**Background**

Flying clubs and training schools run small camera-guided quadcopters, crash them often and repair them themselves. They own the motors, electronics, cameras and batteries. They need a bare quadcopter frame kit to build on, supplied with its fasteners.

**Goals**

- Carry 0.38 kg of equipment, including a battery of up to 0.15 kg.
- Take 7 N of thrust at each motor, and a belly landing at about 5 g: 28 N on the underside, possibly on one stone.
- Weigh no more than 170 g.
- Damage at one motor must be repairable with hand tools, leaving the flight controller and the other motors in place.

**Constraints**

- Bare frame within 250 x 250 x 50 mm.
- Motors: up to 28 mm across and 25,000 rpm. Screw crosses are 12 x 16 mm (M2) or 16 x 19 mm (M3). A shaft clip of up to 6 mm diameter projects below the base.
- Propellers: 127 mm diameter, blade tops up to 28 mm above the motor seat. They must clear each other by at least 15 mm, and clear the frame.
- Flight controller: M3 holes on a 30.5 or 45 mm square, board up to 50 mm wide, with 28 mm of clear height.
- Camera: 28 mm square, looking forward from the nose.
- Battery: up to 35 mm wide, held by a 20 mm strap.
- Motor wires of up to 2.5 mm diameter need a covered way through the body.
- Outdoor use, including damp grass, with constant motor vibration.
- Volume: 3,000 kits a year.

The maker is a light-engineering firm with turning, moulding, sheet-metal, printing, routing and milling equipment, and the usual suppliers of stock, castings, coatings and fasteners.

The designer's answer:

**Where the propellers leave room for a body**

The propellers fix the plan. With 127 mm discs and 15 mm between them, neighbouring motors need at least 142 mm. I take 150 mm along the body, which leaves 23 mm.

A square layout would put 150 mm across the body too. Each disc would then reach to 75 - 63.5 = 11.5 mm from the centreline and sweep the nose, just where the camera must look out between its supports. So I widen the stance to 188 mm and run a long, narrow body down the middle. With x toward the nose and the origin between the motors, the axes are at (±75, ±94).

The simplest frame is one sheet with four arms cut in it. One broken arm would then scrap the whole sheet and bring the flight controller off with it. The buyer repairs these machines, so the arms are separate, and all four are alike.

Straight arms at x = ±75 would bring their root bolts into the front posts. I sweep the arms 20 degrees, forward at the front and back at the rear, so their bolts land between x = 45 and 57 and leave the nose free.

**Material for something that will be crashed**

Aluminium arms of the same size would weigh about 16.7 g each against 11.4 g. That adds about 21 g and uses up the mass margin. They would also stay bent after a crash, and they conduct next to soldered joints. Carbon laminate is stiffer, but it conducts too and screens aerials. Moulded glass-filled nylon, at about 6 GPa against 20, would bend three times as far and needs a mould for every shape.

I choose glass-epoxy sheet, FR4, for arms and plates. At 3,000 kits a year it is drilled and routed from flat sheet, with no tooling to pay back. A laser would char it. A 2 mm cutter asks for round inside corners, so the windows get radii of 1.2 mm or more.

**An arm held by three bolts**

Thrust bends the arm as a cantilever. At the outer bolts the moment is 7 x 70.5 = 494 N mm. The section there is 21.8 mm wide, less two 3.2 mm holes. At 3 mm thick, 494 / (15.4 x 9 / 6) gives 21 MPa, against roughly 400 MPa for the laminate.

Stiffness decides the thickness. The free length is about 66 mm, so the pad lifts about 0.8 mm at full thrust. In 1.5 mm sheet it would lift eight times as far, over 6 mm, and tilt the motor by about 8 degrees.

Bolting the root to one 1.5 mm plate would load that plate to about 60 MPa over the arm's width, and leave the wires in the open. I clamp the root between two plates instead. The 3 mm arm then makes the covered wire way, with 16 mm between opposite arm roots.

Two bolts sit 11 mm apart and a third 14.5 mm further in. The third bolt sees about 494 / 14.5 = 34 N. An M3 tightened to 0.7 N m clamps with roughly 1,100 N.

The stack is 1.5 + 3 + 1.5 = 6 mm, and a lock nut is 4 mm high, so an M3 x 10 bolt ends flush. A 12 mm bolt would stand 2 mm proud on the underside. The price is a short reach into the nylon ring when the sheet runs thick, so every thread also gets removable thread-locker, of a grade that cures on stainless steel. Ten nuts stand on the belly. The inner bolts of the front arms go in the other way, with their heads on the belly.

The pad is 28 mm wide to carry the motor, and its tip stands 17.7 mm beyond the axis, so it meets an obstacle before a 14 mm radius motor does. Four slots take both screw crosses, and a 7 mm hole clears the shaft clip.

**The bay and the deck above it**

The 50 mm height, less three plates, the arm, the nuts and the screw heads, leaves about 37 mm. I use 32 mm between the inner plate and the deck.

Six aluminium posts hold the deck. The middle pair stands at y = ±30, in ears on the plates, and leaves 53.5 mm for a 50 mm board. The front pair leaves 32.5 mm for the camera. Steel posts would add about 19 g. Waisting the posts from 6.5 to 4.7 mm saves about 5 g.

The lower post screws bear on the inner plate, not on the belly. Tightened from the belly, they would pull the plates together across the empty 3 mm gap. The belly therefore has 6 mm access holes that pass a 5.7 mm head, and more holes of that size reach the flight-controller screws.

The battery straps to the deck, where only low screw heads stand proud. Two 2.2 x 16 mm slots at the nose, one in the deck and one in the inner plate, take a strap or a camera mount of 2 mm sheet.

**Building it square, and taking it apart**

M3 bolts in 3.2 mm holes could let a pad wander by nearly 2 mm, so the frame is built belly down on a jig. Stepped pins in the 45 mm board square line up the lower plates. Pegs in each arm's shaft hole and shank hole set its angle.

The order is belly, arms, inner plate, arm bolts, posts, deck. Each fastening is finished before the next, so two hands are enough.

To change an arm, the owner frees its wires, takes out three bolts with a 2 mm L-key and a 5.5 mm spanner, and slides it outward. The other three arms keep the plates apart.

**Against the brief**

- Size: met, 185 x 223 x 45 mm over pads, nuts and heads, within 250 x 250 x 50.
- Mass: met by estimate, about 150 g against 170; to be weighed.
- Thrust: met, 21 MPa at the weakest arm section, or 63 if its holes treble that, against roughly 400.
- Payload: met. At 5 g, 0.38 kg is 18.6 N, which puts about 23 MPa in the inner plate, of the same 400.
- Belly landing: met for strength. On flat ground the nuts act as feet. With all 28 N on one stone mid-belly, the plate sees about 42 MPa and bends about 2 mm. With the stone at x = ±22.5, where the openings leave only 26 mm of width, it sees about 50 MPa. With the stone at the tip of the nose, 46 mm beyond the inner arm bolts, it sees about 60 MPa; at the tip of the tail, where two strap slots narrow the matching section, about 66 MPa. Trebled at the edge of a hole, that is 198 MPa, still half the laminate's strength. Bending at the middle or the ends could pinch a 2.5 mm wire in the 3 mm gap, so wires should keep close to the arm roots, which hold the plates apart.
- Propellers: 23 mm apart and 7.9 mm from the nearest post, met. The deck's front horns overlap the discs by about 3 mm in plan. Blade tops at 28 mm pass 5.5 mm below them at rest, and about the same at full thrust, since the arm's tilt lowers the disc there as its lift raises it. Blade flex is to be tested; if a blade comes close, the horns must be cut back outside the discs.
- Motor screws: met, but an M2 head bears only narrowly on a 3.2 mm slot and needs a washer, which must be added to the kit.
- Flight controller, camera and battery: met, with 32 mm of height for the 28 asked; the deck must come off to insert a tabbed camera mount, and a 35 mm battery rests on its strap at the edges, since the slots are 30.4 mm apart.
- Wire way: met, 3 mm high.
- Single-arm repair: met.
- Vibration: to be tested. With a 30 g motor the arm resonates near 5,000 rpm, which is passed at every spin-up. The stress this causes at the outer bolts must first be worked out and set against the laminate's fatigue strength; if it is too high, the arm must be thicker.
- Damp: met for the laminate and fasteners, not shown for the posts. Stainless screws can corrode bare aluminium threads, so a wet test must show whether the thread-locker seals them or the posts need anodising. Blackened screws would rust in time, so all 24, with their nuts, are A2 stainless steel. They cost somewhat more and are standard spares too.
- Volume: not shown; the routing, turning and assembly hours for 3,000 kits have to be worked out.

One fault and one trade-off remain. The belly's rims and webs shrink to about 1 mm beside some access holes and may chip, so its ears and waist must be widened and the spare holes beside the front posts moved. Only two of the seven pairs of belly strap slots are clear of the arm roots for a full 20 mm strap; the worst pair is open for only 11 mm, enough for a cable tie. Nothing here has been costed.

design.py (build123d, millimetres) builds the pieces and their assembly, and ends with product, the parts list, where each made piece names the folder of its shop programs. Its other words: bodies: what moves as one, the first standing still; joints: a tree, each at 0 in the pose drawn; order: each copy with the way it comes from, and how far; show: about six seconds of the product at work; carries: the load of its use; yearly: how many are made in a year; spec: the ratings, loads, sizes and flows of such a product; tools: tool points with their payload.

FILE: design.py
"""Quadcopter frame kit, lying on its deck: +x is the nose, the belly is on top."""
from math import cos, radians, sin, tan

from build123d import *


# Sheet and fasteners
PLATE_T = 1.5
ARM_T = 3
M3 = 3
M3_PITCH = 0.5
BOLT_HOLE = 3.2
ACCESS_HOLE = 6  # passes an M3 button head and its key
CORNER_R = 1.2  # windows, for a 2 mm cutter
HEAD_D, HEAD_H, HEAD_RIM, HEAD_TOP_D = 5.7, 1.65, 0.25, 2.6  # ISO 7380 M3
HEAD_DOME_R, TIP_CHAMFER, SOCKET_AF, SOCKET_DEPTH = 3, 0.35, 2, 1.1
ARM_BOLT_L = 10  # ends flush with the nut's crown; on the thickest sheet it still fills the steel thread, where thread-locker holds it
STANDOFF_SCREW_L = 8
NUT_AF, NUT_HEX_H, NUT_H, NUT_COLLAR_D = 5.5, 2.4, 4, 5.2  # ISO 10511 M3
NUT_CHAMFER, NUT_CROWN_R = 0.6, 0.5
NUT_LIP_D, NUT_LIP_T = 3.6, 0.3  # the collar's rim, rolled over the nylon ring

# Motor axes
MOTOR_X, MOTOR_Y = 75, 94
ARM_SWEEP = 20

# Arm: its origin is the motor axis, and +x points outward
PAD_TIP = 17.7
PAD_FLANK = (8.5, 13.4)
PAD_SHOULDER = (-11.5, 14.1)
ARM_NECK = (-17.5, 8.3)
ARM_ROOT = (-72, 11)
ARM_HEEL = (-91, 4)
PAD_FLANK_R, PAD_SHOULDER_R, ARM_NECK_R = 4, 2, 5
ARM_ROOT_R, ARM_HEEL_R = 12, 5
SHAFT_HOLE = 7
MOTOR_SLOT_W = 3.2
MOTOR_SLOT_INNER, MOTOR_SLOT_ALONG, MOTOR_SLOT_ACROSS = 13, 16, 19  # 16 x 19 M3 motor cross; M2 screws go in to 12
SMALL_HOLE = 2.5
PAD_HOLE = (-4.3, 7)
SHANK_HOLE_X = -28.5
OUTER_BOLT = (-70.5, 5.5)
INNER_BOLT_X = -85

# Standoffs
STANDOFF_L, STANDOFF_D, STANDOFF_WAIST = 32, 6.5, 4.7
STANDOFF_LAND, STANDOFF_CHAMFER = 1, 0.2
TAP_DRILL, TAP_DRILL_DEPTH, THREAD_DEPTH, THREAD_MOUTH = 2.5, 9.5, 7.5, 3.6
REAR_POST, MID_POST, FRONT_POST = (-80, 15), (0, 30), (79, 19.5)

# Outline of the two lower plates, one quarter
LOWER_EAR = (6, 34)
LOWER_WAIST = (20, 26.7)
LOWER_SHOULDER = (43, 36.2)
LOWER_KNEE = (67.5, 26.4)
LOWER_CORNER = (90.3, 23.2)
LOWER_END = 92.5
LOWER_EAR_R, LOWER_SHOULDER_R, LOWER_KNEE_R, LOWER_CORNER_R = 2, 2, 30, 4
BOARD_SQUARES = (30.5, 45)  # flight-controller standards, M3
SPARE_POSTS = [(36.7, 21.6), (85.8, 18.7)]

# Belly plate
SLOT_L, SLOT_W = 21, 2.7
BELLY_SLOTS = [(-74, 6.4), (-62.5, 15), (-39.5, 19.5), (-31, 11.3), (0, 19.5), (31, 13.2), (61.7, 13.2)]
BELLY_WINDOW_W = 10
BELLY_WINDOWS = [(-29, 23), (0, 23), (23.2, 12)]  # x, length over the points

# Inner plate
INNER_SLOT_PITCH = 7
INNER_WINDOW = [(17.7, 1.7), (34.5, 1.7), (41.5, 8.7), (35.5, 17), (17.7, 11)]  # outer corners

# Shared by inner plate and deck
KITE_WINDOW = [(44, 0), (54.5, 11.7), (60.5, 11.7), (67, 0)]
TAB_SLOT_X, TAB_SLOT_L, TAB_SLOT_W, TAB_RELIEF_L = 84.7, 16, 2.2, 4.6  # a strap, or a tab of 2 mm sheet with 0.2 of play

# Deck, one half
DECK_TAIL = -91
DECK_TAIL_CORNER = (-88.7, 23.8)
DECK_FLANK_X = -60
DECK_WING_ROOT = (-13, 26.5)
DECK_WING_Y, DECK_WING_FROM, DECK_WING_TO = 33.7, -4.8, 22
DECK_WING_END = (30, 25.5)
DECK_WAIST_X = 48
DECK_HORN = (80.7, 36.3)
DECK_NOTCH = (85.3, 24)
DECK_NOSE_CORNER = (89.5, 23.2)
DECK_NOSE = 92
DECK_CORNER_R, DECK_BLEND_R, DECK_HORN_R, DECK_NOTCH_R = 3, 10, 5, 1.5
DECK_BAY_X, DECK_BAY_SIDE, DECK_BAY_R = -50.5, 27, 3
DECK_BAY_SQUARE = 32
DECK_WINDOW_X, DECK_WINDOW_L, DECK_WINDOW_W = 19.3, 23, 13.5
DECK_CENTRE_HOLE = 4
DECK_SLOT_L, DECK_SLOT_W = 20.5, 3
DECK_SLOTS = [(-15.5, 15.2), (8, 15.2), (55.3, 20)]  # those at +y

# Heights: the frame lies on the heads of the deck screws
DECK_Z = HEAD_H
STANDOFF_Z = DECK_Z + PLATE_T
INNER_Z = STANDOFF_Z + STANDOFF_L
ARM_Z = INNER_Z + PLATE_T
BELLY_Z = ARM_Z + ARM_T
TOP_Z = BELLY_Z + PLATE_T


def both_sides(*points):
    return [(x, side * y) for x, y in points for side in (1, -1)]


def on_arm(end, side, x, y):
    """Where a point of an arm lies in the frame; end is 1 at the nose, side is 1 at +y."""
    s, c = sin(radians(ARM_SWEEP)), cos(radians(ARM_SWEEP))
    return end * (MOTOR_X + x * s + y * c), side * (MOTOR_Y + x * c - y * s)


CORNERS = [(1, 1), (1, -1), (-1, -1), (-1, 1)]
POSTS = both_sides(FRONT_POST, MID_POST, REAR_POST)
OUTER_BOLTS = [on_arm(*corner, *bolt) for corner in CORNERS for bolt in both_sides(OUTER_BOLT)]
INNER_BOLTS = [on_arm(*corner, INNER_BOLT_X, 0) for corner in CORNERS]
BOLTS_UP = OUTER_BOLTS + INNER_BOLTS[2:]  # nut on the belly
BOLTS_DOWN = INNER_BOLTS[:2]  # head on the belly
BOARD_HOLES = [(end * square / 2, side * square / 2) for square in BOARD_SQUARES for end, side in CORNERS]


def round_corners(sketch, radius, points):
    """Fillets the corners of a sketch that lie at these points."""
    fillet([v for v in sketch.vertices() if any((Vector(v) - Vector(p)).length < 0.01 for p in points)], radius)


def window(corners):
    with BuildSketch() as sketch:
        with BuildLine():
            Polyline(corners, close=True)
        make_face()
        fillet(sketch.vertices(), CORNER_R)
    return sketch.sketch


def hexagon_window(length, width):
    """A hexagon with corners of 120 degrees, drawn out along x."""
    flat = length / 2 - width / 2 * tan(radians(30))
    return window([(length / 2, 0), (flat, width / 2), (-flat, width / 2), (-length / 2, 0), (-flat, -width / 2), (flat, -width / 2)])


def kite_window(end):
    return window([(end * x, y) for x, y in KITE_WINDOW] + [(end * x, -y) for x, y in KITE_WINDOW[-2:0:-1]])


def tab_slot():
    """Left empty, for the owner's gear: the pair at the nose takes a camera's strap or mount, the one at the tail a cable tie. The cross slots relieve its corners."""
    with BuildSketch() as sketch:
        Rectangle(TAB_SLOT_W, TAB_SLOT_L - TAB_SLOT_W)
        with Locations(both_sides((0, (TAB_SLOT_L - TAB_SLOT_W) / 2))):
            SlotOverall(TAB_RELIEF_L, TAB_SLOT_W)
    return sketch.sketch


def lower_outline():
    with BuildSketch() as sketch:
        with BuildLine():
            Line((0, LOWER_EAR[1]), LOWER_EAR)
            TangentArc(LOWER_WAIST, LOWER_EAR, tangent=(-1, 0))
            TangentArc(LOWER_WAIST, LOWER_SHOULDER, tangent=(1, 0))
            Polyline(LOWER_SHOULDER, LOWER_KNEE, LOWER_CORNER)
            TangentArc((LOWER_END, 0), LOWER_CORNER, tangent=(0, 1))
            Polyline((LOWER_END, 0), (0, 0), (0, LOWER_EAR[1]))
        make_face()
        round_corners(sketch, LOWER_EAR_R, [LOWER_EAR])
        round_corners(sketch, LOWER_SHOULDER_R, [LOWER_SHOULDER])
        round_corners(sketch, LOWER_KNEE_R, [LOWER_KNEE])
        round_corners(sketch, LOWER_CORNER_R, [LOWER_CORNER])
        mirror(about=Plane.XZ)
        mirror(about=Plane.YZ)
    return sketch.sketch


def make_belly_plate():
    outline = lower_outline()
    windows = [Pos(x, 0) * hexagon_window(length, BELLY_WINDOW_W) for x, length in BELLY_WINDOWS]
    with BuildPart() as plate:
        with BuildSketch():
            add(outline)
            add(windows, mode=Mode.SUBTRACT)
            with Locations(both_sides(*BELLY_SLOTS)):
                SlotOverall(SLOT_L, SLOT_W, mode=Mode.SUBTRACT)
        extrude(amount=PLATE_T)
        with Locations(BOLTS_UP + BOLTS_DOWN):
            Hole(BOLT_HOLE / 2)
        with Locations(POSTS + BOARD_HOLES + both_sides(*SPARE_POSTS)):
            Hole(ACCESS_HOLE / 2)
    return plate.part


def make_inner_plate():
    outline, slot = lower_outline(), tab_slot()
    windows = [window([(end * x, side * y) for x, y in INNER_WINDOW]) for end, side in CORNERS] + [kite_window(end) for end in (1, -1)]
    with BuildPart() as plate:
        with BuildSketch():
            add(outline)
            add(windows, mode=Mode.SUBTRACT)
            with GridLocations(0, INNER_SLOT_PITCH, 1, 3):
                SlotOverall(SLOT_L, SLOT_W, mode=Mode.SUBTRACT)
            with Locations((TAB_SLOT_X, 0), (-TAB_SLOT_X, 0)):
                add(slot, mode=Mode.SUBTRACT)
        extrude(amount=PLATE_T)
        with Locations(BOLTS_UP + BOLTS_DOWN + POSTS):
            Hole(BOLT_HOLE / 2)
        with Locations(BOARD_HOLES + both_sides(*SPARE_POSTS)):  # under the belly's access holes
            Hole(BOLT_HOLE / 2)
    return plate.part


def make_deck():
    hexagon, kite, slot = hexagon_window(DECK_WINDOW_L, DECK_WINDOW_W), kite_window(1), tab_slot()
    flank, waist = (DECK_FLANK_X, DECK_TAIL_CORNER[1]), (DECK_WAIST_X, DECK_WING_END[1])
    wing_from, wing_to = (DECK_WING_FROM, DECK_WING_Y), (DECK_WING_TO, DECK_WING_Y)
    with BuildPart() as plate:
        with BuildSketch() as sketch:
            with BuildLine():
                TangentArc((DECK_TAIL, 0), DECK_TAIL_CORNER, tangent=(0, 1))
                Line(DECK_TAIL_CORNER, flank)
                TangentArc(flank, DECK_WING_ROOT, tangent=(1, 0))
                Polyline(DECK_WING_ROOT, wing_from, wing_to, DECK_WING_END, waist)
                TangentArc(waist, DECK_HORN, tangent=(1, 0))
                Polyline(DECK_HORN, DECK_NOTCH, DECK_NOSE_CORNER)
                TangentArc((DECK_NOSE, 0), DECK_NOSE_CORNER, tangent=(0, 1))
                Line((DECK_NOSE, 0), (DECK_TAIL, 0))
            make_face()
            round_corners(sketch, DECK_CORNER_R, [DECK_TAIL_CORNER, wing_from])
            round_corners(sketch, DECK_BLEND_R, [DECK_WING_ROOT, wing_to, DECK_WING_END])
            round_corners(sketch, DECK_HORN_R, [DECK_HORN])
            round_corners(sketch, DECK_NOTCH_R, [DECK_NOTCH, DECK_NOSE_CORNER])
            mirror(about=Plane.XZ)
            with Locations((DECK_BAY_X, 0)):
                RectangleRounded(DECK_BAY_SIDE, DECK_BAY_SIDE, DECK_BAY_R, mode=Mode.SUBTRACT)
            with Locations((DECK_WINDOW_X, 0), (-DECK_WINDOW_X, 0)):
                add(hexagon, mode=Mode.SUBTRACT)
            add(kite, mode=Mode.SUBTRACT)
            with Locations(both_sides(*DECK_SLOTS)):
                SlotOverall(DECK_SLOT_L, DECK_SLOT_W, mode=Mode.SUBTRACT)
            with Locations((TAB_SLOT_X, 0)):
                add(slot, mode=Mode.SUBTRACT)
        extrude(amount=PLATE_T)
        with Locations(POSTS):
            Hole(BOLT_HOLE / 2)
        with Locations((DECK_BAY_X, 0)), GridLocations(DECK_BAY_SQUARE, DECK_BAY_SQUARE, 2, 2):
            Hole(BOLT_HOLE / 2)
        Hole(DECK_CENTRE_HOLE / 2)
    return plate.part


def make_arm():
    with BuildPart() as arm:
        with BuildSketch() as sketch:
            with BuildLine():
                TangentArc((PAD_TIP, 0), PAD_FLANK, tangent=(0, 1))
                Polyline(PAD_FLANK, PAD_SHOULDER, ARM_NECK, ARM_ROOT, ARM_HEEL, (ARM_HEEL[0], 0), (PAD_TIP, 0))
            make_face()
            round_corners(sketch, PAD_FLANK_R, [PAD_FLANK])
            round_corners(sketch, PAD_SHOULDER_R, [PAD_SHOULDER])
            round_corners(sketch, ARM_NECK_R, [ARM_NECK])
            round_corners(sketch, ARM_ROOT_R, [ARM_ROOT])
            round_corners(sketch, ARM_HEEL_R, [ARM_HEEL])
            mirror(about=Plane.XZ)
            for spacing, angle in ((MOTOR_SLOT_ALONG, 0), (MOTOR_SLOT_ACROSS, 90)):
                with PolarLocations((spacing + MOTOR_SLOT_INNER) / 4, 2, angle):
                    SlotCenterToCenter((spacing - MOTOR_SLOT_INNER) / 2, MOTOR_SLOT_W, mode=Mode.SUBTRACT)
        extrude(amount=ARM_T)
        Hole(SHAFT_HOLE / 2)
        with Locations(both_sides(PAD_HOLE) + [(SHANK_HOLE_X, 0)]):
            Hole(SMALL_HOLE / 2)
        with Locations(both_sides(OUTER_BOLT) + [(INNER_BOLT_X, 0)]):
            Hole(BOLT_HOLE / 2)
    return arm.part


def make_standoff():
    r, c = STANDOFF_D / 2, STANDOFF_CHAMFER
    with BuildPart() as standoff:
        with BuildSketch(Plane.XZ):
            with BuildLine():
                Polyline((r, STANDOFF_LAND), (r, c), (r - c, 0), (0, 0), (0, STANDOFF_L), (r - c, STANDOFF_L), (r, STANDOFF_L - c), (r, STANDOFF_L - STANDOFF_LAND))
                ThreePointArc((r, STANDOFF_LAND), (STANDOFF_WAIST / 2, STANDOFF_L / 2), (r, STANDOFF_L - STANDOFF_LAND))
            make_face()
        revolve(axis=Axis.Z)
        with Locations(Pos(0, 0, STANDOFF_L), Rot(180, 0, 0)):
            Hole(TAP_DRILL / 2, TAP_DRILL_DEPTH)
            CounterSinkHole(M3 / 2, THREAD_MOUTH / 2, THREAD_DEPTH, 90)
    return standoff.part


def make_button_screw(length):
    with BuildPart() as screw:
        with BuildSketch(Plane.XZ):
            with BuildLine():
                Polyline((HEAD_TOP_D / 2, HEAD_H), (0, HEAD_H), (0, -length), (M3 / 2 - TIP_CHAMFER, -length), (M3 / 2, TIP_CHAMFER - length), (M3 / 2, 0), (HEAD_D / 2, 0), (HEAD_D / 2, HEAD_RIM))
                RadiusArc((HEAD_TOP_D / 2, HEAD_H), (HEAD_D / 2, HEAD_RIM), HEAD_DOME_R)
            make_face()
        revolve(axis=Axis.Z)
        with BuildSketch(Plane.XY.offset(HEAD_H)):
            RegularPolygon(SOCKET_AF / 2, 6, major_radius=False)
        extrude(amount=-SOCKET_DEPTH, mode=Mode.SUBTRACT)
    return screw.part


def make_arm_bolt():
    return make_button_screw(ARM_BOLT_L)


def make_standoff_screw():
    return make_button_screw(STANDOFF_SCREW_L)


def make_lock_nut():
    with BuildPart() as nut:
        with BuildSketch():
            RegularPolygon(NUT_AF / 2, 6, major_radius=False)
        extrude(amount=NUT_HEX_H)
        with BuildSketch(Plane.XZ):
            Polygon((0, 0), (NUT_AF / 2, 0), (NUT_AF / 2 + NUT_CHAMFER, NUT_CHAMFER), (NUT_AF / 2 + NUT_CHAMFER, NUT_HEX_H - NUT_CHAMFER), (NUT_AF / 2, NUT_HEX_H), (0, NUT_HEX_H), align=None)
        revolve(axis=Axis.Z, mode=Mode.INTERSECT)
        Cylinder(NUT_COLLAR_D / 2, NUT_H, align=(Align.CENTER, Align.CENTER, Align.MIN))
        fillet(nut.edges().group_by(Axis.Z)[-1], NUT_CROWN_R)
        with Locations((0, 0, NUT_H)):
            CounterBoreHole(M3 / 2, NUT_LIP_D / 2, NUT_LIP_T)
    return nut.part


if __name__ == "__main__":
    arm, standoff, bolt, screw, nut = make_arm(), make_standoff(), make_arm_bolt(), make_standoff_screw(), make_lock_nut()
    assembly = Compound(children=[
        Location((0, 0, DECK_Z)) * make_deck(),  # Deck-1
        Location((0, 0, INNER_Z)) * make_inner_plate(),  # Inner plate-1
        Location((0, 0, BELLY_Z)) * make_belly_plate(),  # Belly plate-1
        *[Location((end * MOTOR_X, side * MOTOR_Y, ARM_Z), (0, 0, side * (90 - end * ARM_SWEEP))) * arm for end, side in CORNERS],  # Arm
        *[Location((x, y, STANDOFF_Z)) * standoff for x, y in POSTS],  # Standoff
        *[Location((x, y, ARM_Z)) * screw for x, y in POSTS],  # Standoff screw
        *[Location((x, y, DECK_Z), (180, 0, 0)) * screw for x, y in POSTS],  # Standoff screw
        *[Location((x, y, INNER_Z), (180, 0, 0)) * bolt for x, y in BOLTS_UP],  # Arm bolt
        *[Location((x, y, TOP_Z)) * bolt for x, y in BOLTS_DOWN],  # Arm bolt
        *[Location((x, y, TOP_Z)) * nut for x, y in BOLTS_UP],  # Lock nut
        *[Location((x, y, INNER_Z), (180, 0, 0)) * nut for x, y in BOLTS_DOWN],  # Lock nut
    ])


def copies(name, first, last):
    return [f"{name}-{n}" for n in range(first, last + 1)]


def in_pairs(numbers, *pieces):
    """Steps that finish one fastening before the next is begun; each piece is (name, the way it comes from)."""
    return [{"put": [f"{name}-{n}"], "from": way, "travel": APPROACH} for n in numbers for name, way in pieces]


LAMINATE = {"material": "FR4", "finish": "#3c3c3a plastic"}  # plain glass-epoxy sheet with black faces: no copper, no circuit
THRUST = 7  # newtons at each pad, toward the deck
PAYLOAD_KG = 0.38  # the owner's motors, boards, camera and battery, taken as one load at the centre
UP, DOWN = [0, 0, 1], [0, 0, -1]
APPROACH = 20

product = {
    "name": "Quadcopter frame kit",
    "yearly": 3000,
    "pieces": {
        "Belly plate": {"folder": "belly_plate", **LAMINATE},
        "Inner plate": {"folder": "inner_plate", **LAMINATE},
        "Deck": {"folder": "deck", **LAMINATE},
        "Arm": {"folder": "arm", **LAMINATE},
        "Standoff": {"folder": "standoff", "material": "aluminium 6061-T6", "finish": "aluminium", "threads": [
            {"male": False, "d": M3, "pitch": M3_PITCH, "from": [0, 0, 0], "to": [0, 0, THREAD_DEPTH]},
            {"male": False, "d": M3, "pitch": M3_PITCH, "from": [0, 0, STANDOFF_L], "to": [0, 0, STANDOFF_L - THREAD_DEPTH]}]},
        "Arm bolt": {"bought": f"ISO7380 M3x{ARM_BOLT_L}", "finish": "stainless steel"},  # A2, like the other fasteners
        "Standoff screw": {"bought": f"ISO7380 M3x{STANDOFF_SCREW_L}", "finish": "stainless steel"},
        "Lock nut": {"bought": "ISO10511 M3", "finish": "stainless steel"},
    },
    "bodies": {"frame": ["Inner plate-1"]},
    "joints": [],  # the bare frame: no motor, board, cable, camera or camera mount is fitted, and nothing in it moves
    "tools": [{"on": "Inner plate-1", "at": [0, 0, INNER_Z], "payload_kg": PAYLOAD_KG}],
    "carries": [{"on": ["Belly plate-1"], "newtons": 4 * THRUST}],  # a belly landing at about 5 g
    # Built in one setting, belly down, so that what comes from DOWN is lowered from above. The jig is open underneath:
    # four stepped pins in the 45 mm board square carry the belly and line up both lower plates, and two shouldered pegs,
    # in its shaft hole and shank hole, carry and clock each arm. One hand holds the nut or standoff, the other drives.
    # Every bolt and screw takes a drop of removable thread-locker, which has no join of its own
    "order": [
        {"put": ["Belly plate-1"]},
        {"put": copies("Arm", 1, 4), "from": DOWN, "travel": APPROACH},
        {"put": ["Inner plate-1"], "from": DOWN, "travel": APPROACH},
        *in_pairs(range(1, 11), ("Arm bolt", DOWN), ("Lock nut", UP)),  # the bolt hangs by its head until its nut is on
        *in_pairs(range(11, 13), ("Lock nut", DOWN), ("Arm bolt", UP)),  # the nut is held on the inner plate, and the bolt rises on the driver's bit
        *in_pairs(range(1, 7), ("Standoff", DOWN), ("Standoff screw", UP)),  # likewise, through the belly's access holes
        {"put": ["Deck-1"], "from": DOWN, "travel": APPROACH},  # lies on the six standoffs
        {"put": copies("Standoff screw", 7, 12), "from": DOWN, "travel": APPROACH},
    ],
    "show": [],
    "spec": {
        "grams": 150,
        "size": [185, 223, 45],
        "mates": [["Inner plate-1", f"holes {square}"] for square in BOARD_SQUARES],
        "loads": [{"on": f"Arm-{n}", "newtons": THRUST, "way": DOWN, "at": [end * MOTOR_X, side * MOTOR_Y, ARM_Z]} for n, (end, side) in enumerate(CORNERS, 1)],
    },
}
